Hello,

We supply robotics clubs in schools and want a two-legged walking robot, driven by hobby servos, as a kit. We expect to sell 20 a year.

It must really walk on a level classroom floor: one foot clear of the ground by at least 5 mm while it stands on the other. It should cover a metre in two minutes. Parked, it has to fit a locker 300 mm wide and 500 mm high. Pupils carry it, so please keep it under 1.2 kg.

The clubs already stock one servo, which costs us €15, and we want no other drive. It is 40 × 20 × 40.5 mm and 60 g, and gives 0.5 N m lasting and 1.4 N m stalled at 6 V. It has a splined output on one face and a plain stub opposite, and comes with two 20 mm discs, each with four M2.5 threads on a 14 mm circle. They also have 11.1 V, 2.5 Ah battery packs, 56 × 19 × 70 mm and about 150 g, with a charging socket on a short cord. One charge should last a 30-minute session.

Pupils will hold a leg until its servo stalls. Nothing may bend, and the servo should survive. One switch must stop all movement. The robot will fall over while it is being tuned; the switch and the plugs must not take the blow. A failed servo must be changeable with hand tools.

Parts and shop time together should stay below €300 a kit. A small sheet-metal and routing shop will make it. They can't pay for moulds or press tools, and they don't weld aluminium.

Regards

**Design reasoning**

**Getting the weight over one foot**

The hard requirement is the raised foot. Before it leaves the floor, the centre of mass has to move sideways over the other sole. Everything else follows from how I do that.

The usual way is a roll joint at each hip and ankle. With yaw, knee and ankle pitch that makes ten servos. Compared with one extra servo for weight shifting, it is three more: €45 and 180 g before their brackets. Interlocking feet that reach under the body need no shift at all, but they collide as soon as the body turns to take a step. So I use one weight on an arm that swings sideways.

Dead ballast would be wasteful. The pack and a 9 V logic battery weigh 0.2 kg together, and carrying that again as ballast would use up the mass allowance. The batteries are the ballast, on a mast in front of the pelvis. The loaded mast is about 0.28 kg with its centre 170 mm above the pivot. At a 70° lean and the full 1.2 kg, the robot's centre moves 0.28 × 170 × sin 70° / 1.2 = 37 mm. The standing foot's inner edge is 9 mm from the middle with the hips square, so the weight is well inside. Turning the body eats into that; I estimate 14 mm left at the worst moment, still to be tested. Magnets on the steel cells could trim the balance, but loose ones can badly injure a pupil who swallows them. The pack's cover is the trim instead: 34 g of folded 2 mm aluminium, held by the two ties that hold the pack.

**Seven servos and what they carry**

Each leg has a vertical hip axis, a knee and an ankle. Turning about the standing hip carries the other leg forward, so one servo per leg gives both step and steering. The hips are 118 mm apart. A swing from 6° one way to 28° the other moves the foot 118 × (sin 6° + sin 28°), about 68 mm. Wider hips would step further, but they'd also set the feet further out and eat into the 14 mm left for balance. A hip pitch joint would add another bracket pair, 64 mm, to each leg. The robot is 431 mm tall with straight legs, counting the tail of the top cable tie, so that would leave 5 mm, and cost €30 in servos.

The knee folds a further 30° and the ankle turns equally the other way, which keeps the sole level. With a 64 mm shank this lifts the foot about 20 mm at first. The 8° forward pitch lowers the swinging hip, so 10 mm is left at the end of the right foot's swing.

The torques are close to the stock servo's lasting 0.5 N m, with under a tenth left at the mast and the knee, so its heating over a 30-minute session has to be measured:

- Mast held level: 0.28 × 9.81 × 0.17 = 0.47 N m, against 0.5 lasting. This limits the mast's length.
- Knee at its deepest standing bend, with the shank leaning 38°: it lies 39 mm behind the ankle. With the weight over the ankle, 1.2 × 9.81 × 0.039 = 0.46 N m.
- Hip: about 0.1 N m by estimate, since its axis is vertical.

**Brackets that survive a stall**

All six leg joints use the same two U-shaped brackets: a holder screwed to the case and a yoke over both discs. That is 120 of each a year. With no moulds or press tools, laser-cut and bent 5052 aluminium is the natural choice.

Stall torque twists a bracket's web. At its centre hole two strips of 6.75 mm are left, and each takes half. In 2 mm sheet the shear is 700 / (0.27 × 6.75 × 2²) = 96 MPa if the idler side lends no help, against about 110 MPa at yield; 0.27 is the factor for so narrow a strip. In 1.5 mm it would be about 160 MPa. Printed plastic of this thickness would fail, and the holder has little room to grow thicker: the yoke passes its screw heads with 1.35 mm to spare. The closest pair of disc screws I use is 9.9 mm apart, so at stall each takes 141 N.

A yoke held on both sides must not squeeze the bearings. Its arms are 51 mm apart inside. The idler disc floats on a small ball bearing and can be pushed in until the discs measure 50.5 mm. The yoke slides on, and the screws draw the idler out against the arm.

The pelvis is one folded tray, since welding is out. Its side walls take the hip holders on clinch nuts. The mast servo is located by four screws in the back plate, 35 N each at stall; two more in wide holes steady its front. A folded cap and two cable ties hold it down.

The feet are routed from 3 mm ABS, 116 × 118 mm and about 32 g each; 2 mm aluminium would weigh 55 g. They have two countersunk screws each. At the full 28° turn the feet still pass with 4 mm between them.

The mast is 6 mm beech, routed and varnished, about 27 g. It bolts to a flat 2.5 mm aluminium horn with bolts 38 mm apart. With 0.2 mm of hole clearance the top can shift 1.3 mm; bolts on the disc's own 14 mm circle would allow 3.4 mm.

**Power, leads and the stop**

Seven servos at lasting torque take about 1 A each at 6 V, or 42 W. Linear regulators would draw 7 A from the pack and empty it in 21 minutes. Switching converters at 90% draw 4.2 A: 36 minutes. There are three of 8 A, one for each leg (3 × 2.5 = 7.5 A stalled) and one for the mast. They sit on a power board with a 15 A fuse. A second board holds the microcontroller, which plays the gait as timed poses. The 9 V battery keeps it awake when the pack sags. Both boards are etched, populated and soldered.

A shunt in each servo's return shows a stall. The controller is to back the joint off after 0.5 s above 1.8 A, and cut the drives if that fails. One two-pole switch cuts the drives and the logic.

The boards sit behind the pelvis in a bent aluminium guard. Its cheeks reach 5 mm beyond the switch lever. Every servo lead is tied to a cheek before its plug. Three of the four battery wires are tied to the mast horn and clipped above the pelvis, with a 73 mm loop between; I estimate the mast's full travel needs 66 mm. The fourth, the 9 V plus, runs down the front of the mast and under the pelvis.

**Building and repairing it**

The shop presses in the clinch nuts, standoffs and bearings. The guard and hip holders go on the pelvis first. Feet, holders and yokes are bolted together while their nuts can be reached, then servos and discs go in and the yokes slide over. The mast servo drops into the pelvis before the cap and boards. The loaded mast goes on after the boards, with its centre screw reached through a hole in the wood. The servo and pack leads are plugged in last, then tied.

A leg servo comes out after its disc, centre and case screws and the ties on its lead. At a hip the lower leg has to come off first, because the knee servo blocks the screws under the hip. The left ankle's lead is spliced, so that joint has to be remade too. The mast servo is worse: both boards must come off to reach its rear screws.

**Check against the request**

- Foot clearance, 5 mm: 10 mm by geometry; sag and gear play to be tested.
- One metre in two minutes: 15 strides of 6.3 s is 95 s by plan; to be tested.
- Locker, 300 mm wide and 500 mm high: met, 250 mm wide and 431 mm high.
- Mass, under 1.2 kg: 1.0 to 1.1 kg by estimate, too close to call met until a whole kit, leads included, is weighed.
- 30 minutes: 36 by calculation, but the robot parks before the pack is empty; to be tested.
- Stall: the leg brackets stay below yield by calculation, 96 MPa against 110, but without the notches at their holes; they, the pelvis and feet are to be tested, and so is the servo's survival, which depends on the firmware.
- One switch to stop all movement: partly missed. It cuts all seven drives, but the servos have no brakes, so a leaning mast sinks and the robot may topple. Brakes would be costly and holding under power could keep a finger trapped, so I ask the buyer: will this stop do?
- Falls: backward, the cheeks land before the switch and board plugs; their strength is to be tested. Sideways, a charging socket loose on its cord would be exposed, so it is tied to the mast's edge below the pack, 6 mm inside the line of the pack cover's side. There the pack's leads cross less than 20 mm below its mouth, in the charging plug's way; they must be led clear of it, and that run has still to be worked out. Higher up, they and the socket's cord bow out as much as 20 mm past the cover's side, where a fall to the left can crush them; both must be drawn in behind it. The extension leads' plugs and the 9 V leads' jumper plugs hang outside the guard: missed there. The 9 V leads must run in one piece, and two spare jumper leads that end loose must go. The extensions must be left out, as the right ankle's longer run needs none; the new runs, with slack for the joints' whole travel, have still to be worked out. Forward, or sideways with the mast leaning that way, a bare lithium pack would land first and could catch fire if crushed. Its cover stands 2 mm beyond it at the front and top and 2.5 mm at the sides, which start 10 mm up to let the leads out, so the cover lands instead; its strength is to be tested.
- Servo change with hand tools: met for six, slowly for the hips and the mast; missed for the left ankle, whose splice must be remade. That lead must run unspliced to the board, like the right ankle's; a shorter way for it, with slack for three joints, has still to be worked out.
- €300: not costed. The servos take €105; the other parts, both boards and the shop's time must be priced before release. Seven servos, two repeated brackets, batteries as ballast and no dedicated moulds or press tools serve it.

Two more compromises remain. The mast hangs on its servo's output alone, so a hard fall loads those bearings. That stays open until drop tests; if they suffer, the mast needs a second bearing on the pelvis. And with no tilt sensor or ankle roll, a push or a sloping floor can bring the robot down.

The model that follows doesn't yet have the new lead runs. They hold up its release, as do the pricing and the buyer's answer on the stop.

design.py (build123d, millimetres) builds the pieces and their assembly, and ends with product, the parts list, where each made piece names the folder of its shop programs. Part 1 of 2:

FILE: design.py
"""A seven-servo biped that shifts its weight with a battery mast."""

import math

from build123d import *


# Servo, RDS3115 class. Its output turns about Z and the case runs along +X.
SERVO_L, SERVO_W, SERVO_H, SERVO_NOSE = 40, 20, 40.5, 10
FACE = SERVO_H / 2
SEAMS = (-10, 8)
BOSS_D, BOSS_H = 13, 1
GROMMET_L = 4
CASE_HOLES_AT = 20
SPLINE_TEETH, SPLINE_D, SPLINE_ROOT, SPLINE_L = 25, 5.9, 5.34, 3  # 25T servo spline, M3 centre thread
CENTRE_THREAD_L, CASE_THREAD_L = 7, 5.5

# Brackets
SHEET, BRACKET_W = 2, 20
BEND_R = 2  # one thickness, the least that 5052 takes
FORK_PLAY = 0.3  # a servo slides in along one arm; the other stands this far off until its screws draw it in
EDGE_BREAK = 0.3  # tumbled edges, the forks' lead-in
HOLDER_REACH, HOLDER_SPAN, HOLDER_TIP = 36, SERVO_H + FORK_PLAY + 2 * SHEET, 10.5
YOKE_REACH, YOKE_SPAN = 28, 55
ARM = YOKE_SPAN / 2 - SHEET
HOLE_CIRCLE, CENTRE_HOLE, WEB_CENTRE_HOLE, YOKE_HOLE = 14, 8, 6.5, 7
CLEAR_M2, CLEAR_M25, CLEAR_M3 = 2.4, 2.9, 3.4
CLOSE_M25 = 2.7  # ISO 273 fine, where the screws locate a piece
BOLT_R = HOLE_CIRCLE / 2
GRID, OUTER = BOLT_R * math.sqrt(0.5), 15
WEB_INNER = [(u * GRID, v * GRID) for u in (-1, 1) for v in (-1, 1)]
WEB_OUTER = [(u * GRID, v * OUTER) for u in (-1, 1) for v in (-1, 1)]
ARM_ANGLES = (0, 90, 135, 180, 225, 270)
ARM_HOLES = [(BOLT_R * math.cos(math.radians(a)), BOLT_R * math.sin(math.radians(a))) for a in ARM_ANGLES]
THIGH_BOLT = (-OUTER, -GRID)
FRONT_HOLES = [(CASE_HOLES_AT + u * BOLT_R, v * BOLT_R) for u, v in ((0, -1), (0, 1), (-1, 0), (1, 0))]
REAR_HOLES = [(CASE_HOLES_AT + u * BOLT_R, v * BOLT_R) for u, v in ((-1, -1), (1, 1), (-1, 1), (1, -1))]
WEB_BOLTS = [(-GRID, GRID), (GRID, -GRID)]

# Horn and idler discs, as they come with the servo
DISC_D, DISC_T, DISC_CHAMFER = 20, 2.5, 0.3
HORN_HUB_D, HORN_H, IDLER_HUB_D, IDLER_H = 9, 4, 11, 3.5
DISC_HOLES = [(BOLT_R, 0), (0, BOLT_R), (-BOLT_R, 0), (0, -BOLT_R)]
SPLINE_TOP = FACE + BOSS_H + SPLINE_L
SOCKET_D, SOCKET_ROOT = 5.91, 5.35  # 25T servo spline, a push fit
BEARING_BORE, BEARING_D, BEARING_W = 5, 8, 2.5  # MR85
BEARING_SEAT, IDLER_LIP, LIP_T = BEARING_D - 0.01, 7, 0.9
# The idler floats on the servo's stub. Pushed in, it gives the yoke this much play; its screws then draw it out against the arm, so that no bearing takes the yoke's tolerance
YOKE_PLAY = 0.5
STUB_END = ARM - YOKE_PLAY
WASHER_T = 0.5  # keeps the tips of the hip idlers' screws off the servo's boss

# Feet: equilateral, with bowed sides and round corners
FOOT_T, FOOT_SIDE, FOOT_SIDE_R, FOOT_CORNER_R, FOOT_EDGE_R = 3, 51, 125, 25, 1
FOOT_OUT, FOOT_AHEAD, FOOT_TURN = 1.5, 16, 6
SINK_D = 5.7  # ISO 10642 M2.5

# Pelvis
PELVIS_W, PELVIS_FLOOR = 46, -26
PIVOT_Z, SERVO_FRONT = 10, -25.5
PELVIS_TOP = PIVOT_Z + SERVO_NOSE + SHEET
SERVO_BACK = SERVO_FRONT + SERVO_H
TAB_Y = SERVO_FRONT - FORK_PLAY
PELVIS_FRONT, PELVIS_BACK = TAB_Y + BEND_R, SERVO_BACK - BEND_R
WALL_TOP, CAP_FOOT = 20, 9  # where the frame's walls and the cap's skirts end
TAB_W, TAB_SHOULDER, TONGUE_W, TAB_TOP = 22, -13, 12, 2
TAB_SCREWS, TAB_HOLE = FRONT_HOLES[2:], 2.7  # the four rear screws alone locate the mast servo, and the tab's two float in wider holes
BACK_W, BACK_SLOT, LEAD_SLOT = 37, 14, 9
LEAD_Y = SERVO_FRONT + FACE - SEAMS[0]
CAP_W = PELVIS_W - 2 * SHEET - 1
HIP_BOLTS = [(u * GRID, z) for u in (-1, 1) for z in (GRID, -OUTER)]
CLINCH_HOLE = 4.2
HIP_X = PELVIS_W / 2 + HOLDER_REACH
SERVO_TIE_X, CASE_HEAD_D, CASE_HEAD_H = 9, 4, 1.6

# Guard: it carries the boards, and its cheeks take a fall on the back before the switch or a plug can
GUARD_W, GUARD_TOP, GUARD_FOOT = 54, 18, -46
GUARD_FRONT, GUARD_BACK = SERVO_BACK + SHEET, 69
CHEEK_SLOPE, CHEEK_R, CHEEK_RIM, CHEEK_ROOT = (32, 0), 8, 7, 12  # the top edge slopes from that y down to that z
GUARD_GAP, GUARD_GAP_FOOT = 23.4, -29  # round the servo's ties and rear screws
GUARD_BOLTS = [(u * 15, z) for u in (-1, 1) for z in (4, -16)]
WINDOW_Y = GUARD_FRONT + CHEEK_ROOT + CHEEK_RIM / 2

# Anchors of the leads. The batteries' leads are tied to the mast horn and clipped over the pivot, with a loop between
WIRE_D, PACK_WIRE_D, THIN_TIE_W = 1.4, 1.8, 2.5
RIDER = 1.35  # how far the 9 V minus lead lies above the pack's pair, in the groove between the two
HORN_TIE_Z, HORN_NECK, HORN_NECK_L, HORN_TIP = 54, 5, 5, 60
TIE_GROOVE, TIE_GROOVE_DEPTH = (16, 4), 1.5
CLIP_AT, CLIP_POST = (4, -4), 18
CLIP_BORE, CLIP_W, CLIP_T, CLIP_HOLE, CLIP_REACH = 3.8, 6.4, 0.8, 3.2, 5.5
# Every lead is tied to a cheek of the guard before it reaches its plug: twelve wires on each side, and the pack's pair on the left rear rim
CHEEK_SLOT, CHEEK_BAR, HARNESS_TIES_Z, INLET_TIE_Z = (4, 2), 5.5, (-28, 0), -16

# Mast: x across, y back from the wood's rear face, z up from the pivot
MAST_T, MAST_EDGE_R, MAST_CORNER_R = 6, 2, 5  # the wood's thickness
MAST_FOOT, MAST_FOOT_HALF = -21, 14.5
WAIST_Z, WAIST_HALF = 145, 10.5
BLADE_LEFT, BLADE_RIGHT, BLADE_CORNER_R = (-33, 214), (22, 200), 2.5  # the blade's right corner lies behind the pack
MAST_HOLE, MAST_BOLTS = 7.5, (-15, 23)
TIE_SLOT = (8, 2)
MAST_HORN_T, MAST_HORN_D, MAST_HORN_END = 2.5, 25, 11
MAST_Y = SERVO_FRONT + FACE - ARM - MAST_HORN_T

# What the mast carries
CELL_D, CELL_L, SLEEVE, STRAP_T = 18.5, 65, 0.15, 0.2  # three 18650 cells
PACK_Z, PACK_H, SLEEVE_HEM = 169, 70, 3.5
PACK_W, PACK_T = 3 * CELL_D + 2 * SLEEVE, CELL_D + 2 * SLEEVE
PACK_Y, PACK_FRONT = -MAST_T - PACK_T / 2, -MAST_T - PACK_T
SPOUT = (-31, 167)
PACK_TIE_Z = 187
# The pack's cover rests on its front and top. Its sides start above the leads, and it ends 5 short of the mast, which keeps it to the 34 g that the trim asks
COVER_W, COVER_FOOT, COVER_BACK = PACK_W + 1 + 2 * SHEET, 10, PACK_T / 2 - 5
COVER_TOP_W = COVER_W - 2 * (SHEET + BEND_R) - 1
NINE_L, NINE_H, NINE_T, NINE_R, STUD_H, STUD_PITCH = 45, 26.5, 17.5, 2.5, 3.5, 12.7  # 6LR61
NINE_X, NINE_Z, SNAP_W, TAPE_W, TAPE_T = -4, 135, 13, 27, 0.2
NINE_Y = -MAST_T - TAPE_T - NINE_T / 2
TAPE_LAP = ((-17, 5), (-14, -10.5), (-11, -10.5), (-11, 6))
TIE_W, SMALL_TIE_W, TIE_T, TIE_X = 4.8, 3.6, 1.2, 3
TIE_SLOTS_Z = (NINE_Z - NINE_H / 2 - TAPE_T - TIE_SLOT[1] / 2, NINE_Z + NINE_H / 2 + TAPE_T + TIE_SLOT[1] / 2, PACK_Z - TIE_SLOT[1] / 2)
JACK_AT, JACK_D, JACK_L, JACK_TIE_Z = (-17.7, -1, 137), 12, 37, 105  # mouth down, at the mast's left edge
CORD_D, CORD_BOW = 3.6, ((-43, -13, 174), (-46, -2, 169), (-36, 4, 156))

# Boards, seen from behind
BOARD_W, BOARD_TOP, BOARD_FOOT, BOARD_R, BOARD_HOLE = 46, 19, -44, 2, 2.7
BOARDS_Z, CONTROLLER_T, POWER_T = -3, 1.6, 2
SHORT_POST, LONG_POST, POST_STUD, POST_THREAD = 6, 11, 6, 6
POSTS = [(u * 19, y) for u in (-1, 1) for y in (-38, 15)]
PITCH, PIN, PIN_HOLE = 2.54, 0.64, 1
LINK_AT, LINK_BASE = (0, 15), 2.5
PULSES, RETURNS = ([f"{net}{n}" for n in range(1, 8)] for net in ("PULSE", "RETURN"))
LINK_NETS = ["START", "SENSE", *PULSES, "GND", "LOGIC", "BATTERY",
             "HOLD", "LEVEL", *RETURNS, "GND", "GND", "GND"]
LINK_PINS = len(LINK_NETS) // 2
LINK_HOLES = [(LINK_AT[0] + (k - (LINK_PINS - 1) / 2) * PITCH, LINK_AT[1] + row * PITCH / 2) for row in (-1, 1) for k in range(LINK_PINS)]
HEADERS_AT = [((k - 3) * 2 * PITCH, 5) for k in range(7)]
HEADER_FLOOR, PLUG_L = 2, 14
INLET_AT, INLET_PITCH, INLET_HOLE = (16.3, -30), 5, 1.8  # XT30
SWITCH_AT, SWITCH_PITCH, SWITCH_POLES, SWITCH_HOLE = (-5, -36.5), 4.7, 4.8, 1.8
BUTTON_AT, BUTTON_GRID, BUTTON_HOLE = (-17, -30), (4.5, 6.5), 1.1
LOGIC_AT, LOGIC_PITCH, LOGIC_HOLE = (11.7, -37.5), 2, 0.75  # JST PH

BODY_PITCH, BODY_TURN, MAST_LEAN, LEFT_SHANK = 8, 6, -5, 24.5
SHANK = HOLDER_REACH + YOKE_REACH
THIGH = YOKE_SPAN / 2 + YOKE_REACH
TRAVEL, STALL = 90, 1.4  # a servo's degrees each way, and its N m
LEAN, STRIDE, LIFT = 70, 28, 30  # the gait's angles at the mast, the hips and the folding knee

BELOW = (Align.CENTER, Align.CENTER, Align.MAX)
ABOVE = (Align.CENTER, Align.CENTER, Align.MIN)


def channel(plane, span, web, tips):
    """A bent U on the plane: the web's outer face at x = web, the arms out to x = tips, span wide outside."""
    way, depth = math.copysign(1, tips - web), abs(tips - web)
    with BuildSketch(plane) as section:
        with Locations((tips, 0)):
            RectangleRounded(2 * depth, span, BEND_R + SHEET)
            RectangleRounded(2 * (depth - SHEET), span - 2 * SHEET, BEND_R, mode=Mode.SUBTRACT)
        with Locations((tips + way * depth, 0)):
            Rectangle(2 * depth, 2 * span, mode=Mode.SUBTRACT)
    return section.sketch


def holes(plane, places, d):
    with BuildSketch(plane) as pattern:
        with Locations(*places):
            Circle(d / 2)
    return pattern.sketch


def spline_corners(tip, root):
    step = math.pi / SPLINE_TEETH
    return [((root if k % 2 else tip) / 2 * math.cos(k * step), (root if k % 2 else tip) / 2 * math.sin(k * step)) for k in range(2 * SPLINE_TEETH)]


def spline(plane, tip, root):
    with BuildSketch(plane) as teeth:
        Polygon(*spline_corners(tip, root), align=None)
    return teeth.sketch


def girth(plane, corners, grown=0):
    """What a strap encloses when it is drawn tight round corners (x, y, radius), given counter-clockwise."""
    runs = []
    for (ax, ay, ar), (bx, by, br) in zip(corners, corners[1:] + corners[:1]):
        out = math.atan2(by - ay, bx - ax) - math.acos((ar - br) / math.hypot(bx - ax, by - ay))
        normal = Vector(math.cos(out), math.sin(out))
        runs.append((Vector(ax, ay) + normal * (ar + grown), Vector(bx, by) + normal * (br + grown)))
    with BuildSketch(plane) as area:
        with BuildLine():
            for (start, end), (following, _) in zip(runs, runs[1:] + runs[:1]):
                Line(start, end)
                if (following - end).length > 1e-4:
                    TangentArc(end, following, tangent=end - start)
        make_face()
    return area.sketch


def rims(bracket):
    """The cut edges of a U that lies across Y, on its inner and its outer face."""
    along = bracket.edges().filter_by(lambda edge: abs(edge.center().Y) > BRACKET_W / 2 - 0.01 and abs(edge.length - SHEET) > 0.01)
    return along + bracket.edges().filter_by(Axis.Y).filter_by(lambda edge: abs(edge.center().X - HOLDER_TIP) < 0.01)


def make_holder():
    """The servo's output face lies on the round arm."""
    with BuildPart() as holder:
        extrude(channel(Plane.XZ.shift_origin((0, 0, -FORK_PLAY / 2)), HOLDER_SPAN, HOLDER_REACH, CASE_HOLES_AT - BRACKET_W / 2), BRACKET_W / 2, both=True)
        with BuildSketch():
            with Locations((CASE_HOLES_AT - BRACKET_W / 2, 0)):
                Rectangle(BRACKET_W, 2 * BRACKET_W)
            with Locations((CASE_HOLES_AT, 0)):
                Circle(BRACKET_W / 2, mode=Mode.SUBTRACT)
        extrude(amount=HOLDER_SPAN, mode=Mode.SUBTRACT)
        Box(2 * HOLDER_TIP, 2 * BRACKET_W, HOLDER_SPAN, align=BELOW, mode=Mode.SUBTRACT)
        chamfer(rims(holder), EDGE_BREAK)
        extrude(holes(Plane.XY, [(CASE_HOLES_AT, 0)], CENTRE_HOLE), HOLDER_SPAN, both=True, mode=Mode.SUBTRACT)
        extrude(holes(Plane.XY, FRONT_HOLES, CLEAR_M2), HOLDER_SPAN, mode=Mode.SUBTRACT)
        extrude(holes(Plane.XY, REAR_HOLES, CLEAR_M2), -HOLDER_SPAN, mode=Mode.SUBTRACT)
        web = Plane.YZ.offset(HOLDER_REACH)
        extrude(holes(web, WEB_INNER, CLOSE_M25), -SHEET, mode=Mode.SUBTRACT)
        extrude(holes(web, WEB_OUTER, CLEAR_M25), -SHEET, mode=Mode.SUBTRACT)
        extrude(holes(web, [(0, 0)], WEB_CENTRE_HOLE), -SHEET, mode=Mode.SUBTRACT)
    return holder.part


def make_yoke():
    with BuildPart() as yoke:
        extrude(channel(Plane.XZ, YOKE_SPAN, -YOKE_REACH, BRACKET_W / 2), BRACKET_W / 2, both=True)
        with BuildSketch():
            Rectangle(BRACKET_W, 2 * BRACKET_W, align=(Align.MIN, Align.CENTER))
            Circle(BRACKET_W / 2, mode=Mode.SUBTRACT)
        extrude(amount=YOKE_SPAN, both=True, mode=Mode.SUBTRACT)
        chamfer(rims(yoke), EDGE_BREAK)
        extrude(holes(Plane.XY, [(0, 0)], YOKE_HOLE), YOKE_SPAN, both=True, mode=Mode.SUBTRACT)
        extrude(holes(Plane.XY, ARM_HOLES, CLOSE_M25), YOKE_SPAN, both=True, mode=Mode.SUBTRACT)
        extrude(holes(Plane.XY, [THIGH_BOLT], CLEAR_M25), -YOKE_SPAN, mode=Mode.SUBTRACT)
        web = Plane.YZ.offset(-YOKE_REACH)
        extrude(holes(web, WEB_INNER, CLOSE_M25), SHEET, mode=Mode.SUBTRACT)
        extrude(holes(web, WEB_OUTER, CLEAR_M25), SHEET, mode=Mode.SUBTRACT)
        extrude(holes(web, [(0, 0)], WEB_CENTRE_HOLE), SHEET, mode=Mode.SUBTRACT)
    return yoke.part


def foot_outline(side):
    """About the ankle holder's middle; side is -1 for the left foot and 1 for the right."""
    with BuildSketch() as outline:
        for k in range(3):
            turn, away = math.radians(120 * k - FOOT_TURN), FOOT_SIDE_R - FOOT_SIDE
            with Locations((side * (FOOT_OUT + away * math.cos(turn)), away * math.sin(turn) - FOOT_AHEAD)):
                Circle(FOOT_SIDE_R - FOOT_CORNER_R, mode=Mode.INTERSECT if k else Mode.ADD)
        offset(amount=FOOT_CORNER_R, kind=Kind.ARC)
    return outline.sketch


def foot(side):
    with BuildPart() as plate:
        extrude(foot_outline(side), FOOT_T, dir=(0, 0, 1))
        fillet(plate.edges().group_by(Axis.Z)[-1], FOOT_EDGE_R)
        with Locations(*[Location((x, y, 0), (180, 0, 0)) for x, y in WEB_BOLTS]):
            CounterSinkHole(CLEAR_M25 / 2, SINK_D / 2, counter_sink_angle=90)
    return plate.part


def make_left_foot():
    return foot(-1)


def make_right_foot():
    return foot(1)


def tab_outline():
    """Across and up, from the floor's underside. The ties pass on both sides of its tongue."""
    with BuildSketch() as tab:
        with Locations((0, PELVIS_FLOOR)):
            Rectangle(TAB_W, TAB_SHOULDER - PELVIS_FLOOR, align=(Align.CENTER, Align.MIN))
            Rectangle(TONGUE_W, TAB_TOP - PELVIS_FLOOR, align=(Align.CENTER, Align.MIN))
        fillet(tab.vertices().sort_by(Axis.Y)[2:], SHEET)
    return tab.sketch


def make_pelvis_frame():
    """Floor and side walls; the mast servo is screwed to a plate behind, which carries the guard too, and to a tab in front."""
    across = Plane((0, PELVIS_FRONT, 0), x_dir=(0, 0, 1), z_dir=(0, 1, 0))
    along = Plane((0, (TAB_Y + SERVO_BACK) / 2, 0), x_dir=(0, 0, 1), z_dir=(1, 0, 0))
    with BuildPart() as frame:
        extrude(channel(along, HOLDER_SPAN, PELVIS_FLOOR, PELVIS_TOP), BACK_W / 2, both=True)
        with BuildSketch(Plane.XZ.offset(-PELVIS_FRONT)):
            Rectangle(2 * PELVIS_W, 4 * PELVIS_W)
            add(tab_outline(), mode=Mode.SUBTRACT)
        extrude(amount=2 * SHEET + BEND_R, mode=Mode.SUBTRACT)
        extrude(channel(across, PELVIS_W, PELVIS_FLOOR, WALL_TOP), PELVIS_BACK - PELVIS_FRONT)
        back = Plane.XZ.offset(-SERVO_BACK)
        with BuildSketch(back):
            SlotCenterPoint((0, PELVIS_TOP), (0, PIVOT_Z), BACK_SLOT)
        extrude(amount=-SHEET, mode=Mode.SUBTRACT)
        extrude(holes(back, GUARD_BOLTS, CLEAR_M25), -SHEET, mode=Mode.SUBTRACT)
        extrude(holes(back, [(y, PIVOT_Z - x) for x, y in REAR_HOLES], CLEAR_M2), -SHEET, mode=Mode.SUBTRACT)
        extrude(holes(Plane.XZ.offset(-TAB_Y), [(y, PIVOT_Z - x) for x, y in TAB_SCREWS], TAB_HOLE), SHEET, mode=Mode.SUBTRACT)
        extrude(holes(Plane.YZ, HIP_BOLTS, CLINCH_HOLE), PELVIS_W, both=True, mode=Mode.SUBTRACT)
    return frame.part


def cheek_outline():
    """Seen from the side: x runs back and y up."""
    with BuildSketch() as cheek:
        Polygon((GUARD_FRONT, GUARD_FOOT), (GUARD_BACK, GUARD_FOOT), (GUARD_BACK, CHEEK_SLOPE[1]), (CHEEK_SLOPE[0], GUARD_TOP), (GUARD_FRONT, GUARD_TOP), align=None)
        with BuildSketch(mode=Mode.PRIVATE) as window:
            offset(cheek.sketch, -CHEEK_RIM, mode=Mode.ADD)
            split(bisect_by=Plane.YZ.offset(WINDOW_Y))
            fillet(window.vertices(), CHEEK_R / 2)
        fillet(cheek.vertices().sort_by(Axis.X)[2:], CHEEK_R)
        add(window.sketch, mode=Mode.SUBTRACT)
    return cheek.sketch


def cheek_slot(z):
    """A tie goes through it, round the leads and back through the window."""
    with BuildSketch() as slot:
        with Locations((WINDOW_Y - CHEEK_BAR - CHEEK_SLOT[1] / 2, z)):
            RectangleRounded(CHEEK_SLOT[1], CHEEK_SLOT[0], 0.5)
    return slot.sketch


def guard_gap():
    with BuildSketch() as gap:
        with Locations((0, GUARD_TOP)):
            RectangleRounded(GUARD_GAP, 2 * (GUARD_TOP - GUARD_GAP_FOOT), SHEET)
    return gap.sketch


def make_guard():
    web = Plane.XZ.offset(-GUARD_FRONT)
    with BuildPart() as guard:
        extrude(channel(Plane((0, 0, GUARD_FOOT), x_dir=(0, 1, 0), z_dir=(0, 0, 1)), GUARD_W, GUARD_FRONT, GUARD_BACK), GUARD_TOP - GUARD_FOOT)
        with BuildSketch(Plane.YZ):
            add(cheek_outline())
        extrude(amount=GUARD_W, both=True, mode=Mode.INTERSECT)
        for side, z in zip((-1, 1), HARNESS_TIES_Z):
            with BuildSketch(Plane.YZ):
                add(cheek_slot(z))
            extrude(amount=side * GUARD_W, mode=Mode.SUBTRACT)
        with BuildSketch(web):
            add(guard_gap())
        extrude(amount=-SHEET, mode=Mode.SUBTRACT)
        extrude(holes(web, GUARD_BOLTS, CLEAR_M25), -SHEET, mode=Mode.SUBTRACT)
        extrude(holes(web, [(x, BOARDS_Z + y) for x, y in POSTS], CLINCH_HOLE), -SHEET, mode=Mode.SUBTRACT)
    return guard.part


def make_pelvis_cap():
    """Two ties draw it down on the mast servo. It carries the post of the leads' clip."""
    across = Plane((0, PELVIS_FRONT, 0), x_dir=(0, 0, 1), z_dir=(0, 1, 0))
    with BuildPart() as cap:
        extrude(channel(across, CAP_W, PELVIS_TOP, CAP_FOOT), PELVIS_BACK - PELVIS_FRONT)
        with BuildSketch(Plane.XY.offset(PELVIS_TOP)):
            SlotCenterPoint((0, PELVIS_BACK), (0, LEAD_Y), LEAD_SLOT)
        extrude(amount=-SHEET, mode=Mode.SUBTRACT)
        extrude(holes(Plane.XY.offset(PELVIS_TOP), [CLIP_AT], CLINCH_HOLE), -SHEET, mode=Mode.SUBTRACT)
    return cap.part


def mast_horn_outline():
    """The long arm runs on past its bolt, to a neck for the leads' tie."""
    ends, hub = MAST_HORN_END / 2, (0, 0, MAST_HORN_D / 2)
    with BuildSketch() as outline:
        add(girth(Plane.XY, [(0, MAST_BOLTS[0], ends), hub, (0, MAST_BOLTS[1], ends), hub]))
        with Locations((0, (MAST_BOLTS[1] + HORN_TIP) / 2)):
            Rectangle(MAST_HORN_END, HORN_TIP - MAST_BOLTS[1])
        fillet(outline.vertices().group_by(Axis.Y)[-1], SHEET)
        with Locations(*[(side * (HORN_NECK + MAST_HORN_END) / 2, HORN_TIE_Z) for side in (-1, 1)]):
            RectangleRounded(MAST_HORN_END, HORN_NECK_L, 1, mode=Mode.SUBTRACT)
    return outline.sketch


def make_mast_horn():
    """A flat arm on the servo's own disc, centred by four countersunk screws. The face that carries the mast lies on z = 0."""
    with BuildPart() as horn:
        extrude(mast_horn_outline(), MAST_HORN_T, dir=(0, 0, 1))
        Hole(WEB_CENTRE_HOLE / 2)
        with Locations(*[Location((x, y, 0), (180, 0, 0)) for x, y in WEB_INNER], *[Location((0, y, MAST_HORN_T)) for y in MAST_BOLTS]):
            CounterSinkHole(CLEAR_M25 / 2, SINK_D / 2, counter_sink_angle=90)
    return horn.part


def mast_outline():
    """A spatula: the handle narrows to a waist and flares into a slanted blade."""
    with BuildSketch() as outline:
        with BuildLine():
            for side, corner in ((-1, BLADE_LEFT), (1, BLADE_RIGHT)):
                taper = Line((side * MAST_FOOT_HALF, MAST_FOOT), (side * WAIST_HALF, WAIST_Z))
                TangentArc(taper @ 1, corner, tangent=taper % 1)
            Line(BLADE_LEFT, BLADE_RIGHT)
            Line((-MAST_FOOT_HALF, MAST_FOOT), (MAST_FOOT_HALF, MAST_FOOT))
        make_face()
        fillet(outline.vertices().sort_by(Axis.Y)[:2], MAST_CORNER_R)
        fillet(outline.vertices().sort_by(Axis.Y)[-2:], BLADE_CORNER_R)
    return outline.sketch


def make_mast():
    """Lies flat: y runs up the mast and the front face is on top."""
    with BuildPart() as mast:
        extrude(mast_outline(), MAST_T, dir=(0, 0, 1))
        layers = mast.edges().group_by(Axis.Z)
        fillet([*layers[0], *layers[-1]], MAST_EDGE_R)
        Hole(MAST_HOLE / 2)
        with Locations(*[(0, y) for y in MAST_BOLTS]):
            Hole(CLOSE_M25 / 2)
        with BuildSketch():
            with Locations(*[(TIE_X, y) for y in TIE_SLOTS_Z]):
                SlotOverall(*TIE_SLOT)
        extrude(amount=MAST_T, mode=Mode.SUBTRACT)
        with BuildSketch():
            with Locations((0, HORN_TIE_Z)):
                SlotOverall(*TIE_GROOVE)
        extrude(amount=TIE_GROOVE_DEPTH, mode=Mode.SUBTRACT)
    return mast.part


def make_pack_cover():
    """About the middle of the pack's underside. Front and top are one fold, and the sides are bent back from the front."""
    front = -PACK_T / 2 - SHEET
    with BuildPart() as cover:
        extrude(channel(Plane.YZ, 2 * (PACK_H + SHEET), front, COVER_BACK), COVER_TOP_W / 2, both=True)
        Box(2 * COVER_W, 2 * COVER_W, 2 * PACK_H, align=BELOW, mode=Mode.SUBTRACT)
        extrude(channel(Plane((0, 0, COVER_FOOT), x_dir=(0, 1, 0), z_dir=(0, 0, 1)), COVER_W, front, COVER_BACK), PACK_H - BEND_R - COVER_FOOT)
    return cover.part


def board(thick, drilled):
    with BuildPart() as plate:
        with BuildSketch():
            with Locations((0, (BOARD_TOP + BOARD_FOOT) / 2)):
                RectangleRounded(BOARD_W, BOARD_TOP - BOARD_FOOT, BOARD_R)
        extrude(amount=thick)
        for places, d in [(POSTS, BOARD_HOLE), (LINK_HOLES, PIN_HOLE), *drilled]:
            with Locations(*places):
                Hole(d / 2)
    return plate.part


def make_controller():
    x, y = LOGIC_AT
    return board(CONTROLLER_T, [([(x + k * LOGIC_PITCH / 2, y) for k in (-1, 1)], LOGIC_HOLE)])


def make_power_board():
    return board(POWER_T, [
        ([(x, y + k * PITCH) for x, y in HEADERS_AT for k in (-1, 0, 1)], PIN_HOLE),
        ([(INLET_AT[0] + k * INLET_PITCH / 2, INLET_AT[1]) for k in (-1, 1)], INLET_HOLE),
        ([(SWITCH_AT[0] + u * SWITCH_POLES / 2, SWITCH_AT[1] + k * SWITCH_PITCH) for u in (-1, 1) for k in (-1, 0, 1)], SWITCH_HOLE),
        ([(BUTTON_AT[0] + u * BUTTON_GRID[0] / 2, BUTTON_AT[1] + v * BUTTON_GRID[1] / 2) for u in (-1, 1) for v in (-1, 1)], BUTTON_HOLE),
    ])


# Bought parts


def make_servo_case():
    # holds the motor, four gear stages, the potentiometer and the H-bridge
    middle = SERVO_L / 2 - SERVO_NOSE
    with BuildPart() as case:
        with BuildSketch():
            with Locations((middle, 0)):
                RectangleRounded(SERVO_L, SERVO_W, 1.5)
        extrude(amount=FACE, both=True)
        layers = case.edges().group_by(Axis.Z)
        chamfer([*layers[0], *layers[-1]], 0.6)
        with BuildSketch(*[Plane.XY.offset(z) for z in SEAMS]):
            with Locations((middle, 0)):
                Rectangle(SERVO_L + 2, SERVO_W + 2)
                RectangleRounded(SERVO_L - 0.5, SERVO_W - 0.5, 1.25, mode=Mode.SUBTRACT)
        extrude(amount=0.15, both=True, mode=Mode.SUBTRACT)
        with Locations((middle, 0, FACE - 2)), GridLocations(SERVO_L - 4.4, SERVO_W - 4.4, 2, 2):
            Cylinder(2.4, 2, align=ABOVE, mode=Mode.SUBTRACT)
            Cylinder(1.6, 1.4, align=ABOVE)
        Cylinder(BOSS_D / 2, SERVO_H + 2 * BOSS_H)
        Cylinder(BEARING_BORE / 2 - 0.005, STUB_END, align=BELOW)
        chamfer(case.edges().group_by(Axis.Z)[0], DISC_CHAMFER)
        with BuildSketch(Plane.YZ.offset(1 - SERVO_NOSE)):
            with Locations((0, SEAMS[0])):
                RectangleRounded(5.5, 3.5, 1)
        extrude(amount=-GROMMET_L - 1)
        with Locations((0, 0, SEAMS[1] + 2)):
            Cylinder(3.03, FACE, align=ABOVE, mode=Mode.SUBTRACT)
        with Locations((0, 0, SEAMS[1] + 6)):
            Cylinder(8.2, 4.1, mode=Mode.SUBTRACT)
        extrude(holes(Plane.XY.offset(-STUB_END), [(0, 0)], 3), CENTRE_THREAD_L, mode=Mode.SUBTRACT)
        extrude(holes(Plane.XY.offset(FACE), FRONT_HOLES, 2), -CASE_THREAD_L, mode=Mode.SUBTRACT)
        extrude(holes(Plane.XY.offset(-FACE), REAR_HOLES, 2), CASE_THREAD_L, mode=Mode.SUBTRACT)
    return case.part


def make_servo_output():
    with BuildPart() as output:
        with Locations((0, 0, SEAMS[1] + 2.1)):
            Cylinder(3, FACE + BOSS_H - SEAMS[1] - 2.1, align=ABOVE)
        with Locations((0, 0, SEAMS[1] + 6)):
            Cylinder(8, 4)
        extrude(spline(Plane.XY.offset(FACE + BOSS_H), SPLINE_D, SPLINE_ROOT), SPLINE_L)
        extrude(holes(Plane.XY.offset(SPLINE_TOP), [(0, 0)], 3), -CENTRE_THREAD_L, mode=Mode.SUBTRACT)
    return output.part


def disc_blank(hub_d, high):
    """The face that carries the yoke lies on z = 0, the hub above it."""
    with BuildPart() as disc:
        Cylinder(DISC_D / 2, DISC_T, align=ABOVE)
        chamfer(disc.edges().filter_by(GeomType.CIRCLE), DISC_CHAMFER)
        Cylinder(hub_d / 2, high, align=ABOVE)
        chamfer(disc.edges().group_by(Axis.Z)[-1], DISC_CHAMFER)
        with Locations(*DISC_HOLES):
            Hole(2.5 / 2)
    return disc.part


def make_horn():
    with BuildPart() as horn:
        add(disc_blank(HORN_HUB_D, HORN_H))
        Hole(CLEAR_M3 / 2)
        extrude(spline(Plane.XY.offset(ARM - SPLINE_TOP), SOCKET_D, SOCKET_ROOT), HORN_H, mode=Mode.SUBTRACT)
        with Locations((0, 0, HORN_H)):
            Cone(SOCKET_ROOT / 2 - 0.1, SOCKET_ROOT / 2 + 0.4, 0.5, align=BELOW, mode=Mode.SUBTRACT)
    return horn.part


def make_idler():
    with BuildPart() as idler:
        add(disc_blank(IDLER_HUB_D, IDLER_H))
        Hole(IDLER_LIP / 2)
        with Locations((0, 0, IDLER_H)):
            Cylinder(BEARING_SEAT / 2, IDLER_H - LIP_T, align=BELOW, mode=Mode.SUBTRACT)
            Cone(BEARING_SEAT / 2, BEARING_SEAT / 2 + DISC_CHAMFER, DISC_CHAMFER, align=BELOW, mode=Mode.SUBTRACT)
    return idler.part


def make_ring(inside, outside, high):
    with BuildPart() as ring:
        Cylinder(outside / 2, high, align=ABOVE)
        Hole(inside / 2)
    return ring.part


def make_screw(d, length, head_d, head_h, socket=None):
    """Pan head with a cross recess, or button head with a hexagon socket."""
    with BuildPart() as screw:
        with BuildSketch(Plane.XZ):
            with BuildLine():
                rim = Polyline((0.25 * head_d, head_h), (0, head_h), (0, -length), (0.38 * d, -length), (d / 2, 0.12 * d - length),
                               (d / 2, 0), (head_d / 2, 0), (head_d / 2, (0.15 if socket else 0.4) * head_h))
                RadiusArc(rim @ 1, rim @ 0, -0.36 * head_d)
            make_face()
        revolve()
        with BuildSketch(Plane.XY.offset(head_h)):
            if socket:
                RegularPolygon(socket / 2, 6, major_radius=False)
            else:
                Rectangle(0.48 * head_d, 0.12 * head_d)
                Rectangle(0.12 * head_d, 0.48 * head_d)
        extrude(amount=-0.65 * head_h, mode=Mode.SUBTRACT)
    return screw.part


def make_sunk_screw(length):
    with BuildPart() as screw:
        Cone(1.25, 2.8, 1.55, align=BELOW)
        Cylinder(1.25, length, align=BELOW)
        chamfer(screw.edges().group_by(Axis.Z)[0], 0.25)
        with BuildSketch():
            RegularPolygon(0.75, 6, major_radius=False)
        extrude(amount=-1.1, mode=Mode.SUBTRACT)
    return screw.part


def make_nut():
    with BuildPart() as nut:
        Cylinder(2.9, 2, align=ABOVE)
        chamfer(nut.edges().filter_by(GeomType.CIRCLE), 0.3)
        with BuildSketch():
            RegularPolygon(2.5, 6, major_radius=False)
        extrude(amount=2, mode=Mode.INTERSECT)
        Hole(1.25)
    return nut.part


def make_clinch_nut():
    with BuildPart() as nut:
        Cylinder(6.3 / 2, 1.5, align=ABOVE)
        Cylinder(CLINCH_HOLE / 2, 0.9, align=BELOW)
        Hole(1.25)
    return nut.part


def make_long_post():
    with BuildPart() as post:
        with BuildSketch():
            RegularPolygon(2.25, 6, major_radius=False)
        extrude(amount=LONG_POST)
        Cylinder(1.25, POST_STUD, align=BELOW)
        with Locations((0, 0, LONG_POST)):
            Hole(1.25, POST_THREAD)
    return post.part


def pins(count, pitch, side, low, high):
    """A row of square pins along X."""
    with BuildPart() as row:
        with Locations((0, 0, low)), GridLocations(pitch, 0, count, 1):
            Box(side, side, high - low, align=ABOVE)
    return row.part


def keyed(plane, length, width):
    """A plug's outline, with two corners taken off so that it goes in one way only."""
    with BuildSketch(plane) as outline:
        Rectangle(length, width)
        chamfer(outline.vertices().group_by(Axis.Y)[-1], 0.25 * width)
    return outline.sketch


def make_socket(count, pitch, pin, length, width, high, side_entry=False):
    """A shrouded header that stands on the board, or lies on it with its mouth toward -Y."""
    mouth = Plane((0, 0, width / 2 + 0.85), x_dir=(1, 0, 0), z_dir=(0, -1, 0)) if side_entry else Plane.XY
    with BuildPart() as socket:
        with Locations(mouth):
            with Locations((0, 0, -1 if side_entry else 0)):
                Box(length + 1.7, width + 1.7, high + side_entry, align=ABOVE)
        extrude(keyed(mouth.offset(HEADER_FLOOR), length + 0.1, width + 0.1), high, mode=Mode.SUBTRACT)
        with Locations(mouth):
            add(pins(count, pitch, pin, 0, high - 0.5))
        add(pins(count, pitch, pin, -3, 0))
    return socket.part


def make_plug(count, pitch, pin, length, width, high):
    with BuildPart() as plug:
        extrude(keyed(Plane.XY, length, width), high)
        add(pins(count, pitch, pin - 0.02, 0, high - 1.5), mode=Mode.SUBTRACT)
    return plug.part


def make_link_socket():
    with BuildPart() as socket:
        Box(LINK_PINS * PITCH, 2 * PITCH, LONG_POST - LINK_BASE, align=ABOVE)
        with GridLocations(0, PITCH, 1, 2):
            add(pins(LINK_PINS, PITCH, PIN, -3, 0))
            add(pins(LINK_PINS, PITCH, PIN, 2, LONG_POST), mode=Mode.SUBTRACT)
    return socket.part


def make_link_header():
    with BuildPart() as header:
        Box(LINK_PINS * PITCH, 2 * PITCH, LINK_BASE, align=BELOW)
        with GridLocations(0, PITCH, 1, 2):
            add(pins(LINK_PINS, PITCH, PIN, -LINK_BASE - 6, 3))
    return header.part


def make_switch():
    """The lever stands up, toward +Y: on."""
    with BuildPart() as switch:
        Box(12.7, 13, 9.5, align=ABOVE)
        Cylinder(3, 17, align=ABOVE)
        with GridLocations(0, SWITCH_PITCH, 1, 3):
            add(pins(2, SWITCH_POLES, 1.1, -3, 0))
        with Locations(Location((0, 0, 15), (-12, 0, 0))):
            Cone(1.1, 1.6, 11, align=ABOVE)
    return switch.part


def make_button():
    with BuildPart() as button:
        Box(6, 7.2, 3.5, align=ABOVE)
        Cone(1.75, 1.5, 13, align=ABOVE)
        with GridLocations(0, BUTTON_GRID[1], 1, 2):
            add(pins(2, BUTTON_GRID[0], 0.6, -3, 0))
    return button.part


def make_pack_sleeve():
    """About the middle of its underside, with the pucker where the leads come out and a hem shrunk over the top end's card."""
    x, z = SPOUT[0], SPOUT[1] - PACK_Z
    with BuildPart() as sleeve:
        with BuildSketch():
            SlotOverall(PACK_W, PACK_T)
        extrude(amount=PACK_H)
        layers = sleeve.edges().group_by(Axis.Z)
        fillet([*layers[0], *layers[-1]], 1.5)
        with BuildSketch(Plane.XZ):
            Polygon((x, z - 1.5), (-21, -5), (-7, 0.3), (-7, 9), (-26, 9), (x, z + 4), align=None)
        pucker = extrude(amount=5, both=True, mode=Mode.PRIVATE)
        add(pucker.fillet(1.2, pucker.edges()))
        with BuildSketch(Plane.XY.offset(PACK_H)):
            SlotOverall(PACK_W - 2 * SLEEVE_HEM, PACK_T - 2 * SLEEVE_HEM)
        extrude(amount=-2 * SLEEVE, mode=Mode.SUBTRACT)
        with BuildSketch(Plane.XY.offset(0.9)):
            SlotOverall(PACK_W - 2 * SLEEVE, CELL_D)
        room = extrude(amount=PACK_H - 1.8, mode=Mode.PRIVATE)
        layers = room.edges().group_by(Axis.Z)
        add(room.fillet(0.8, [*layers[0], *layers[-1]]), mode=Mode.SUBTRACT)
        extrude(holes(Plane.YZ.offset(x), [(0, 0)], CORD_D + 0.1), 8, mode=Mode.SUBTRACT)
    return sleeve.part


def make_cells():
    """Three cells in series, the middle one upside down, with their two nickel straps."""
    with BuildPart() as cell:
        Cylinder(CELL_D / 2 - 0.01, CELL_L - 1.2, align=ABOVE)
        chamfer(cell.edges().filter_by(GeomType.CIRCLE), 0.5)
        Cylinder(3.3, CELL_L, align=ABOVE)
    with BuildPart() as cells:
        with Locations((-CELL_D, 0, 0), Location((0, 0, CELL_L), (180, 0, 0)), (CELL_D, 0, 0)):
            add(cell.part)
        with Locations((-CELL_D / 2, 0, CELL_L + STRAP_T / 2), (CELL_D / 2, 0, -STRAP_T / 2)):
            Box(CELL_D + 5, 5, STRAP_T)
    return cells.part


def make_guard_board():
    with BuildPart() as guard:
        with BuildSketch():
            SlotOverall(PACK_W - 2 * SLEEVE - 0.2, CELL_D - 0.2)
        extrude(amount=1)
        with GridLocations(10, 0, 4, 1):
            Box(5, 6, 1.8, align=BELOW)
    return guard.part


def make_nine_volt():
    """Lies along X with its studs toward +X."""
    with BuildPart() as battery:
        with BuildSketch(Plane.YZ):
            RectangleRounded(NINE_T, NINE_H, NINE_R)
        extrude(amount=NINE_L / 2, both=True)
        ends = battery.edges().group_by(Axis.X)
        fillet([*ends[0], *ends[-1]], 0.7)
        with BuildSketch(Plane.YZ.offset(-NINE_L / 2), Plane.YZ.offset(NINE_L / 2)):
            RectangleRounded(NINE_T - 3.5, NINE_H - 3.5, 1)
        extrude(amount=0.6, both=True, mode=Mode.SUBTRACT)
        for way, d in ((1, 5.7), (-1, 8.4)):
            extrude(holes(Plane.YZ.offset(NINE_L / 2 - 1), [(0, way * STUD_PITCH / 2)], d), STUD_H + 0.5)
    return battery.part


def make_snap():
    """In the battery's own frame."""
    back = Plane.YZ.offset(NINE_L / 2 + STUD_H - 0.5)
    with BuildPart() as snap:
        with BuildSketch(back):
            SlotOverall(NINE_H + 0.5, SNAP_W, rotation=90)
        extrude(amount=2.2)
        fillet(snap.edges().group_by(Axis.X)[-1], 1.6)
        for way, d in ((1, 5.7), (-1, 8.4)):
            extrude(holes(back, [(0, way * STUD_PITCH / 2)], d + 1.4), -2.5)
            extrude(holes(back, [(0, way * STUD_PITCH / 2)], d - 0.04), -2.5, mode=Mode.SUBTRACT)
    return snap.part


def make_tape():
    """Its end laps askew on the battery's front."""
    with BuildPart() as tape:
        with BuildSketch(Plane.YZ):
            RectangleRounded(NINE_T + 2 * TAPE_T, NINE_H + 2 * TAPE_T, NINE_R + TAPE_T)
            RectangleRounded(NINE_T, NINE_H, NINE_R, mode=Mode.SUBTRACT)
        extrude(amount=TAPE_W / 2, both=True)
        with BuildSketch(Plane.XZ.offset(NINE_T / 2)):
            Polygon(*TAPE_LAP, align=None)
        extrude(amount=2 * TAPE_T)
    return tape.part


def make_tie(corners, width, head, turn, tail=2):
    """A cable tie round corners in XY. Its head sits on the strap at head, and its tail leaves at the angle turn."""
    with BuildPart() as tie:
        extrude(girth(Plane.XY, corners, TIE_T), width / 2, both=True)
        with Locations(Location((*head, 0), (0, 0, turn))):
            Box(width + 0.6, width + 1.5, width + 2.4, align=(Align.MIN, Align.CENTER, Align.CENTER))
            Box(width + tail, TIE_T, width, align=(Align.MIN, Align.CENTER, Align.CENTER))
        extrude(girth(Plane.XY, corners), width, both=True, mode=Mode.SUBTRACT)
    return tie.part


def make_servo_tie():
    r, heads = BEND_R + SHEET, SERVO_BACK + SHEET + CASE_HEAD_H
    low, high = (PIVOT_Z - CASE_HOLES_AT + way * (BOLT_R + CASE_HEAD_D / 2) for way in (-1, 1))
    corners = [(PELVIS_FRONT, PELVIS_FLOOR + r, r), (PELVIS_BACK, PELVIS_FLOOR + r, r), (heads, low, 0), (heads, high, 0), (SERVO_BACK + SHEET, PELVIS_TOP, 0),
               (PELVIS_FRONT, PELVIS_TOP, 0), (SERVO_FRONT, PIVOT_Z + SERVO_NOSE, 0), (TAB_Y - SHEET, TAB_SHOULDER, 0)]
    return make_tie(corners, TIE_W, (6, PELVIS_FLOOR), -90, tail=8)


def make_upright_tie():
    """Goes round the pack in its cover, and the blade."""
    top, front, r = PACK_Z + PACK_H, PACK_FRONT - SHEET, SHEET + BEND_R
    corners = [(front, PACK_Z, 0), (0, PACK_Z, 0), (0, BLADE_RIGHT[1] + 5.5, 0), (-MAST_T - 1.5, top - 1.5, 1.5),
               (PACK_Y + COVER_BACK, top + SHEET, 0), (front + r, top + SHEET - r, r)]
    return make_tie(corners, TIE_W, (PACK_Y, top + SHEET), 90, tail=17)


def make_cross_tie():
    """Goes round the pack's cover, the blade and the upright tie."""
    r, left, right = SHEET + BEND_R, TIE_X - TIE_W / 2, TIE_X + TIE_W / 2
    side, front, back = COVER_W / 2, PACK_FRONT - SHEET, PACK_Y + COVER_BACK
    corners = [(left, front - TIE_T, 0), (right, front - TIE_T, 0), (side - r, front + r, r), (side, back, 0), (15.7, -MAST_EDGE_R, MAST_EDGE_R),
               (right, TIE_T, 0), (left, TIE_T, 0), (-16.8, -MAST_EDGE_R, MAST_EDGE_R), (-side, back, 0), (r - side, front + r, r)]
    return make_tie(corners, TIE_W, (TIE_X, TIE_T), 90)


def make_socket_tie():
    """Goes round the mast and the charging socket at its left edge."""
    x, y, _ = JACK_AT
    corners = [(x, y, JACK_D / 2), (9.5, MAST_EDGE_R - MAST_T, MAST_EDGE_R), (9.5, -MAST_EDGE_R, MAST_EDGE_R)]
    return make_tie(corners, THIN_TIE_W, (9.5 + MAST_EDGE_R, -MAST_T / 2), 0)


def make_battery_tie():
    r, z = NINE_R + TAPE_T, NINE_H / 2 - NINE_R
    y = NINE_Y - NINE_T / 2 + NINE_R
    return make_tie([(y, -z, r), (0, -z - r, 0), (0, z + r, 0), (y, z, r)], SMALL_TIE_W, (0, 0), 0)


def make_lead_tie():
    """Goes round a yoke's arm and the lead that lies along its outer face."""
    y, z = BRACKET_W / 2, YOKE_SPAN / 2
    return make_tie([(-y, -z, 0), (3, -z - 1.5, 0), (y - 1, -z - 1.5, 0), (y, -z, 0), (y, -ARM, 0), (-y, -ARM, 0)], THIN_TIE_W, (y, -z), 0, tail=10)


def make_loop_tie():
    """Goes round two wires."""
    r = WIRE_D / 2 + 0.05
    return make_tie([(-r, 0, r), (r, 0, r)], THIN_TIE_W, (0, r), 90, tail=12)


def make_horn_tie():
    """Goes round the horn's neck and the three leads that lie on its back."""
    x, r = HORN_NECK / 2, PACK_WIRE_D / 2
    corners = [(-x, 0, 0), (x, 0, 0), (x, MAST_HORN_T, 0), (0, MAST_HORN_T + r + RIDER, r), (-x, MAST_HORN_T, 0)]
    return make_tie(corners, THIN_TIE_W, (-x, MAST_HORN_T), 180)


def rim_tie(bar, wires, layers, d):
    """Goes round a bar of the guard, whose face lies on x = 0, and the wires that are stacked on that face."""
    x, y = (layers - 0.5) * d, (wires - 1) * d / 2
    corners = [(-SHEET, -bar / 2, 0), (0, -bar / 2, 0), (x, -y, d / 2), (x, y, d / 2), (0, bar / 2, 0), (-SHEET, bar / 2, 0)]
    return make_tie(corners, THIN_TIE_W, (layers * d, 0), 0)


def make_harness_tie():
    return rim_tie(CHEEK_BAR, 3, 4, WIRE_D)


def make_inlet_tie():
    return rim_tie(CHEEK_RIM, 2, 1, PACK_WIRE_D)

def make_clip():
    """A P-clip about its screw, its two leaves drawn shut on z = 0."""
    with BuildPart() as clip:
        with BuildSketch():
            Circle(CLIP_W / 2)
            Rectangle(CLIP_REACH, CLIP_W, align=(Align.MAX, Align.CENTER))
            Circle(CLIP_HOLE / 2, mode=Mode.SUBTRACT)
        extrude(amount=2 * CLIP_T)
        with Locations(Location((-CLIP_REACH, 0, CLIP_T + CLIP_BORE / 2), (90, 0, 0))):
            Cylinder(CLIP_BORE / 2 + CLIP_T, CLIP_W)
            Cylinder(CLIP_BORE / 2, CLIP_W, mode=Mode.SUBTRACT)
    return clip.part


def make_jack():
    """5.5 x 2.1 barrel socket; the lead comes in at z = 0."""
    with BuildPart() as jack:
        with BuildSketch(Plane.XZ):
            Polygon((0, 0), (2.8, 0), (3.8, 14), (JACK_D / 2, 18), (JACK_D / 2, JACK_L - 0.8), (JACK_D / 2 - 0.8, JACK_L), (2.8, JACK_L),
                    (2.8, JACK_L - 9.5), (1, JACK_L - 9.5), (1, JACK_L - 1.5), (0, JACK_L - 1.5), align=None)
        revolve()
        for k in range(5):
            with Locations((0, 0, 2.7 * k)):
                Cylinder(4.2 + 0.1 * k, 1.5, align=ABOVE)
        for z in (20, 22, 24):
            with Locations((0, 0, z)):
                add(make_ring(JACK_D - 0.6, JACK_D + 1, 0.6), mode=Mode.SUBTRACT)
    return jack.part


def make_charging_socket():
    """The socket with its cord, which comes round from the pack's pucker."""
    start, way = (SPOUT[0] + 3, PACK_Y, PACK_Z), (0, 0, -1)
    with BuildPart() as socket:
        with BuildLine():
            straight = Line(start, (SPOUT[0] - 1, PACK_Y, PACK_Z))
            bow = Spline(straight @ 1, *CORD_BOW, JACK_AT, tangents=(straight % 1, way), tangent_scalars=(1, 1))
        with BuildSketch(Plane(start, z_dir=straight % 0)):
            Circle(CORD_D / 2)
        sweep()
        with Locations(Plane(bow @ 1, z_dir=way)):
            add(make_jack())
    return socket.part


def make_jumper_pin():
    """The wire comes in at z = 0, through a ribbed tail."""
    with BuildPart() as plug:
        Cylinder(1, SLEEVE_L, align=ABOVE)
        with Locations((0, 0, 0.3), (0, 0, 1.5)):
            Cylinder(1.2, 0.6, align=ABOVE)
        with Locations((0, 0, 2.7)):
            Cylinder(1.4, SLEEVE_L - 3.7, align=ABOVE)
    return plug.part


def make_splice():
    """Full over the joints, and shrunk down on the wires at its lower end."""
    with BuildPart() as splice:
        with BuildSketch(Plane.XZ) as profile:
            Polygon((0, 0), (2.4, 0), (2.4, 12), (3.25, 18), (3.25, 30), (2.9, 34), (2.9, SPLICE_L), (0, SPLICE_L), align=None)
            fillet(profile.vertices().filter_by_position(Axis.Y, 1, SPLICE_L - 1), 10)
        revolve()
    return splice.part


def make_coupling(poles, width, length):
    """A plug and its socket on the ends of two leads, with a window for each contact's latch."""
    with BuildPart() as coupling:
        Box(width, 2.7, length, align=ABOVE)
        Box(width + 1.2, 3.8, 0.72 * length, align=ABOVE)
        with Locations(*[(0, side * 1.9, 0.3 * length) for side in (-1, 1)]), GridLocations(PITCH, 0, poles, 1):
            Box(1.4, 1, 4, mode=Mode.SUBTRACT)
    return coupling.part


# Where the links stand. Joints 1 to 6 are the left and right hip, knee and ankle.
def spot(frame, *point):
    return (frame * Pos(*point)).position


def heading(frame, *way):
    return spot(frame, *way) - frame.position


def cos(degrees):
    return math.cos(math.radians(degrees))


def stance(turn):
    return Rot(BODY_PITCH, 0, 0) * Rot(0, 0, turn)


def hip_rise(turn):
    """How far the right hip stands above the middle of the pelvis."""
    return spot(stance(turn), HIP_X, 0, 0).Z


def right_shank(turn):
    """The right shank's angle that puts both soles on one floor."""
    return math.degrees(math.acos(cos(LEFT_SHANK) + 2 * hip_rise(turn) / SHANK))


SHANK_ANGLES = (LEFT_SHANK, right_shank(BODY_TURN))
PELVIS = Pos(0, 0, FOOT_T + HOLDER_REACH + SHANK * cos(LEFT_SHANK) + THIGH * cos(BODY_PITCH) + hip_rise(BODY_TURN)) * stance(BODY_TURN)
HIPS = [PELVIS * Pos(side * HIP_X, 0, 0) for side in (-1, 1)]
THIGHS = [hip * Rot(0, 0, -BODY_TURN) for hip in HIPS]
KNEES = [thigh * Pos(0, 0, -THIGH) for thigh in THIGHS]
SHANKS = [knee * Rot(-BODY_PITCH - angle, 0, 0) for knee, angle in zip(KNEES, SHANK_ANGLES)]
ANKLES = [shank * Pos(0, 0, -SHANK) for shank in SHANKS]
FEET = [ankle * Rot(angle, 0, 0) for ankle, angle in zip(ANKLES, SHANK_ANGLES)]
SOLES = [frame * Pos(0, 0, -HOLDER_REACH - FOOT_T) for frame in FEET]
HALF_TURN, HANGING, FLIP = Rot(0, 0, 180), Rot(0, 90, 0), Rot(180, 0, 0)
CASES = [HIPS[0], HIPS[1] * HALF_TURN, *[frame * HANGING for frame in SHANKS + FEET]]
YOKES = [THIGHS[0], THIGHS[1] * HALF_TURN, *[frame * HANGING for frame in KNEES + ANKLES]]
HORN_SCREWS = [(0, 180), (135, 225), (90, 270), (135, 225), (135, 225), (90, 270)]
IDLER_SCREWS = [(135, 225), (135, 225), (90, 270), (0, 180), (90, 270), (90, 270)]
OUTPUTS = [yoke * Rot(0, 0, angles[0]) for yoke, angles in zip(YOKES, HORN_SCREWS)]
IDLERS = [yoke * Rot(0, 0, angles[0]) * Pos(0, 0, -ARM) for yoke, angles in zip(YOKES, IDLER_SCREWS)]

FORWARD, BACKWARD, SIDEWAYS = Plane.XZ.location, Plane((0, 0, 0), x_dir=(-1, 0, 0), z_dir=(0, 1, 0)).location, Plane.YZ.location
MAST = PELVIS * Pos(0, MAST_Y, PIVOT_Z) * Rot(0, MAST_LEAN, 0)
MAST_CASE = PELVIS * Pos(0, SERVO_FRONT + FACE, PIVOT_Z) * FORWARD * Rot(0, 0, -90)
MAST_OUTPUT = MAST * Pos(0, SERVO_FRONT + FACE - MAST_Y, 0) * FORWARD * Rot(0, 0, 45)
PACK = MAST * Pos(0, PACK_Y, PACK_Z)
NINE = MAST * Pos(NINE_X, NINE_Y, NINE_Z)
BACK_PLATE = PELVIS * Pos(0, GUARD_FRONT, BOARDS_Z) * BACKWARD
CONTROLLER = BACK_PLATE * Pos(0, 0, SHORT_POST)
POWER = CONTROLLER * Pos(0, 0, CONTROLLER_T + LONG_POST)
HEADERS = [POWER * Pos(x, y, POWER_T) * Rot(0, 0, 90) for x, y in reversed(HEADERS_AT)]
INLET = POWER * Pos(*INLET_AT, POWER_T)
LOGIC = CONTROLLER * Pos(*LOGIC_AT, CONTROLLER_T)
HORN_TIE = MAST * Pos(0, 0, HORN_TIE_Z)
CLIP = PELVIS * Pos(*CLIP_AT, PELVIS_TOP - SHEET + CLIP_POST)
HARNESS_TIES = [PELVIS * Pos(side * GUARD_W / 2, WINDOW_Y - CHEEK_BAR / 2, z) * Rot(0, 90 - side * 90, 0) for side, z in zip((-1, 1), HARNESS_TIES_Z)]
INLET_TIE = PELVIS * Pos(SHEET - GUARD_W / 2, GUARD_BACK - CHEEK_RIM / 2, INLET_TIE_Z)

# Plugs: poles, pitch, pin, length, width, height
SERVO_PLUG = (3, PITCH, PIN, 8, 2.7, PLUG_L)  # JR servo plug
INLET_PLUG = (2, INLET_PITCH, 1.14, 8.5, 3.5, 14)  # XT30
LOGIC_PLUG = (2, LOGIC_PITCH, 0.5, 4.5, 3, 6.5)  # JST PH
LOGIC_MOUTH = LOGIC * Pos(0, 0, LOGIC_PLUG[4] / 2 + 0.85) * FORWARD
FRAMES = {"pelvis": PELVIS, "mast": MAST}
for side, name in enumerate(("left", "right")):
    FRAMES |= {f"{name} thigh": THIGHS[side], f"{name} shank": SHANKS[side], f"{name} foot": FEET[side]}


def in_line(body, start, way, across=(1, 0, 0)):
    """The place of a plug or sleeve that hangs in a lead."""
    way, across = Vector(way).normalized(), Vector(across)
    return FRAMES[body] * Plane(start, x_dir=across - way * across.dot(way), z_dir=way).location


COUPLING_L, JUMPER_L, SPLICE_L, SLEEVE_L, BARE_L = 22, 14, 42, 10, 6
COUPLINGS = [in_line("pelvis", (44, -17, 24), (-22, 2, 4), (0, 0, 1)), in_line("pelvis", (42, 40, 5), (6, 0, 21), (0, 1, 0)),
             in_line("pelvis", (39, 40, 38), (-22, 0, 6), (0, 1, 0)), in_line("pelvis", (-4, 40, -82), (1, 0, -22)), in_line("pelvis", (-16, 33, -66), (6, 0, -21))]
SPLICE = in_line("left thigh", (-43, 0, -86), (8, 8, 42))
LOOP_TIES = [in_line("left shank", (-35, 20, -75), (-1, 0, 1), (0, 1, 0)), in_line("pelvis", (-31, 21, 3), (0, 0, -1), (0, -1, 0))]
SLEEVES = [in_line("mast", (11, -9, 108), (-3, 0, -11)), in_line("mast", (4, -8, 17), (2, 0, -10)),
           in_line("mast", (4, -13, 92), (-8, 2, -8)), in_line("mast", (0, -9, 54), (4, 0, -8))]
JUMPERS = [in_line("mast", (6.5, -8, 3), (3, 0, -17)), in_line("pelvis", (25, 32, -132), (1, 0, 0), (0, 1, 0)),
           in_line("left foot", (36, 6, -20), (2, 0, -14))]


def via(body, *points):
    return [(body, spot(FRAMES[body], *point), None, None) for point in points]


def port(body, frame, z, way, across=(1, 0, 0)):
    """Where a lead meets a part, heading along the part's z (way = 1) or against it."""
    return [(body, spot(frame, 0, 0, z), heading(frame, 0, 0, way), heading(frame, *across))]


def grommet(body, case, pole=0):
    return port(body, case * Pos(0, pole * WIRE_D, SEAMS[0]) * Rot(0, -90, 0), SERVO_NOSE + GROMMET_L, 1, (0, 1, 0))


def header(k, pole=0):
    return port("pelvis", HEADERS[k] * Pos(pole * PITCH, 0, 0), HEADER_FLOOR + PLUG_L, -1)


def lead(colours, stations, d=WIRE_D, end_pitch=None):
    """Wires side by side through the stations; the band twists evenly between those that say how it lies."""
    points = [station[1] for station in stations]
    chords = [(b - a).normalized() for a, b in zip(points, points[1:])]
    ways = [station[2] or (chords[max(k - 1, 0)] + chords[min(k, len(chords) - 1)]).normalized() for k, station in enumerate(stations)]
    sides, fixed = [stations[0][3] or Vector(0, 1, 0)], 0
    for k in range(1, len(stations)):
        sides.append((sides[-1] - (ways[k - 1] + ways[k]) * (sides[-1].dot(ways[k]) / (1 + ways[k - 1].dot(ways[k])))).normalized())
        if wanted := stations[k][3]:
            twist = math.degrees(math.atan2(sides[k].cross(wanted).dot(ways[k]), sides[k].dot(wanted)))
            for j in range(fixed + 1, k + 1):
                sides[j] = sides[j].rotate(Axis((0, 0, 0), ways[j]), twist * (j - fixed) / (k - fixed))
            fixed = k
    pitches = [d] * (len(stations) - 1) + [end_pitch or d]
    return [{"d": d, "finish": f"{colour} plastic",
             "through": [[station[0], station[1] + side * pitch * (n - (len(colours) - 1) / 2), way] for station, side, pitch, way in zip(stations, sides, pitches, ways)]}
            for n, colour in enumerate(colours)]


def tied(side, layer, way, pole=0):
    """Where a lead passes the harness tie of that side, upward (way = 1) or downward; layer 0 lies on the cheek."""
    return port("pelvis", HARNESS_TIES[side] * Pos((layer + 0.5) * WIRE_D, pole * WIRE_D, 0), 0, way if side else -way, (0, 1, 0))


def run_on(*stretches):
    """One wire from stretches that meet end to end."""
    return stretches[0] | {"through": stretches[0]["through"][:1] + [station for stretch in stretches for station in stretch["through"][1:]]}


def rider(red, black):
    """The stations of a wire that lies in the groove between two others."""
    return [(body, (a + b) / 2 + (b - a).cross(way).normalized() * RIDER, way, None) for (body, a, way), (_, b, _) in zip(red["through"], black["through"])]
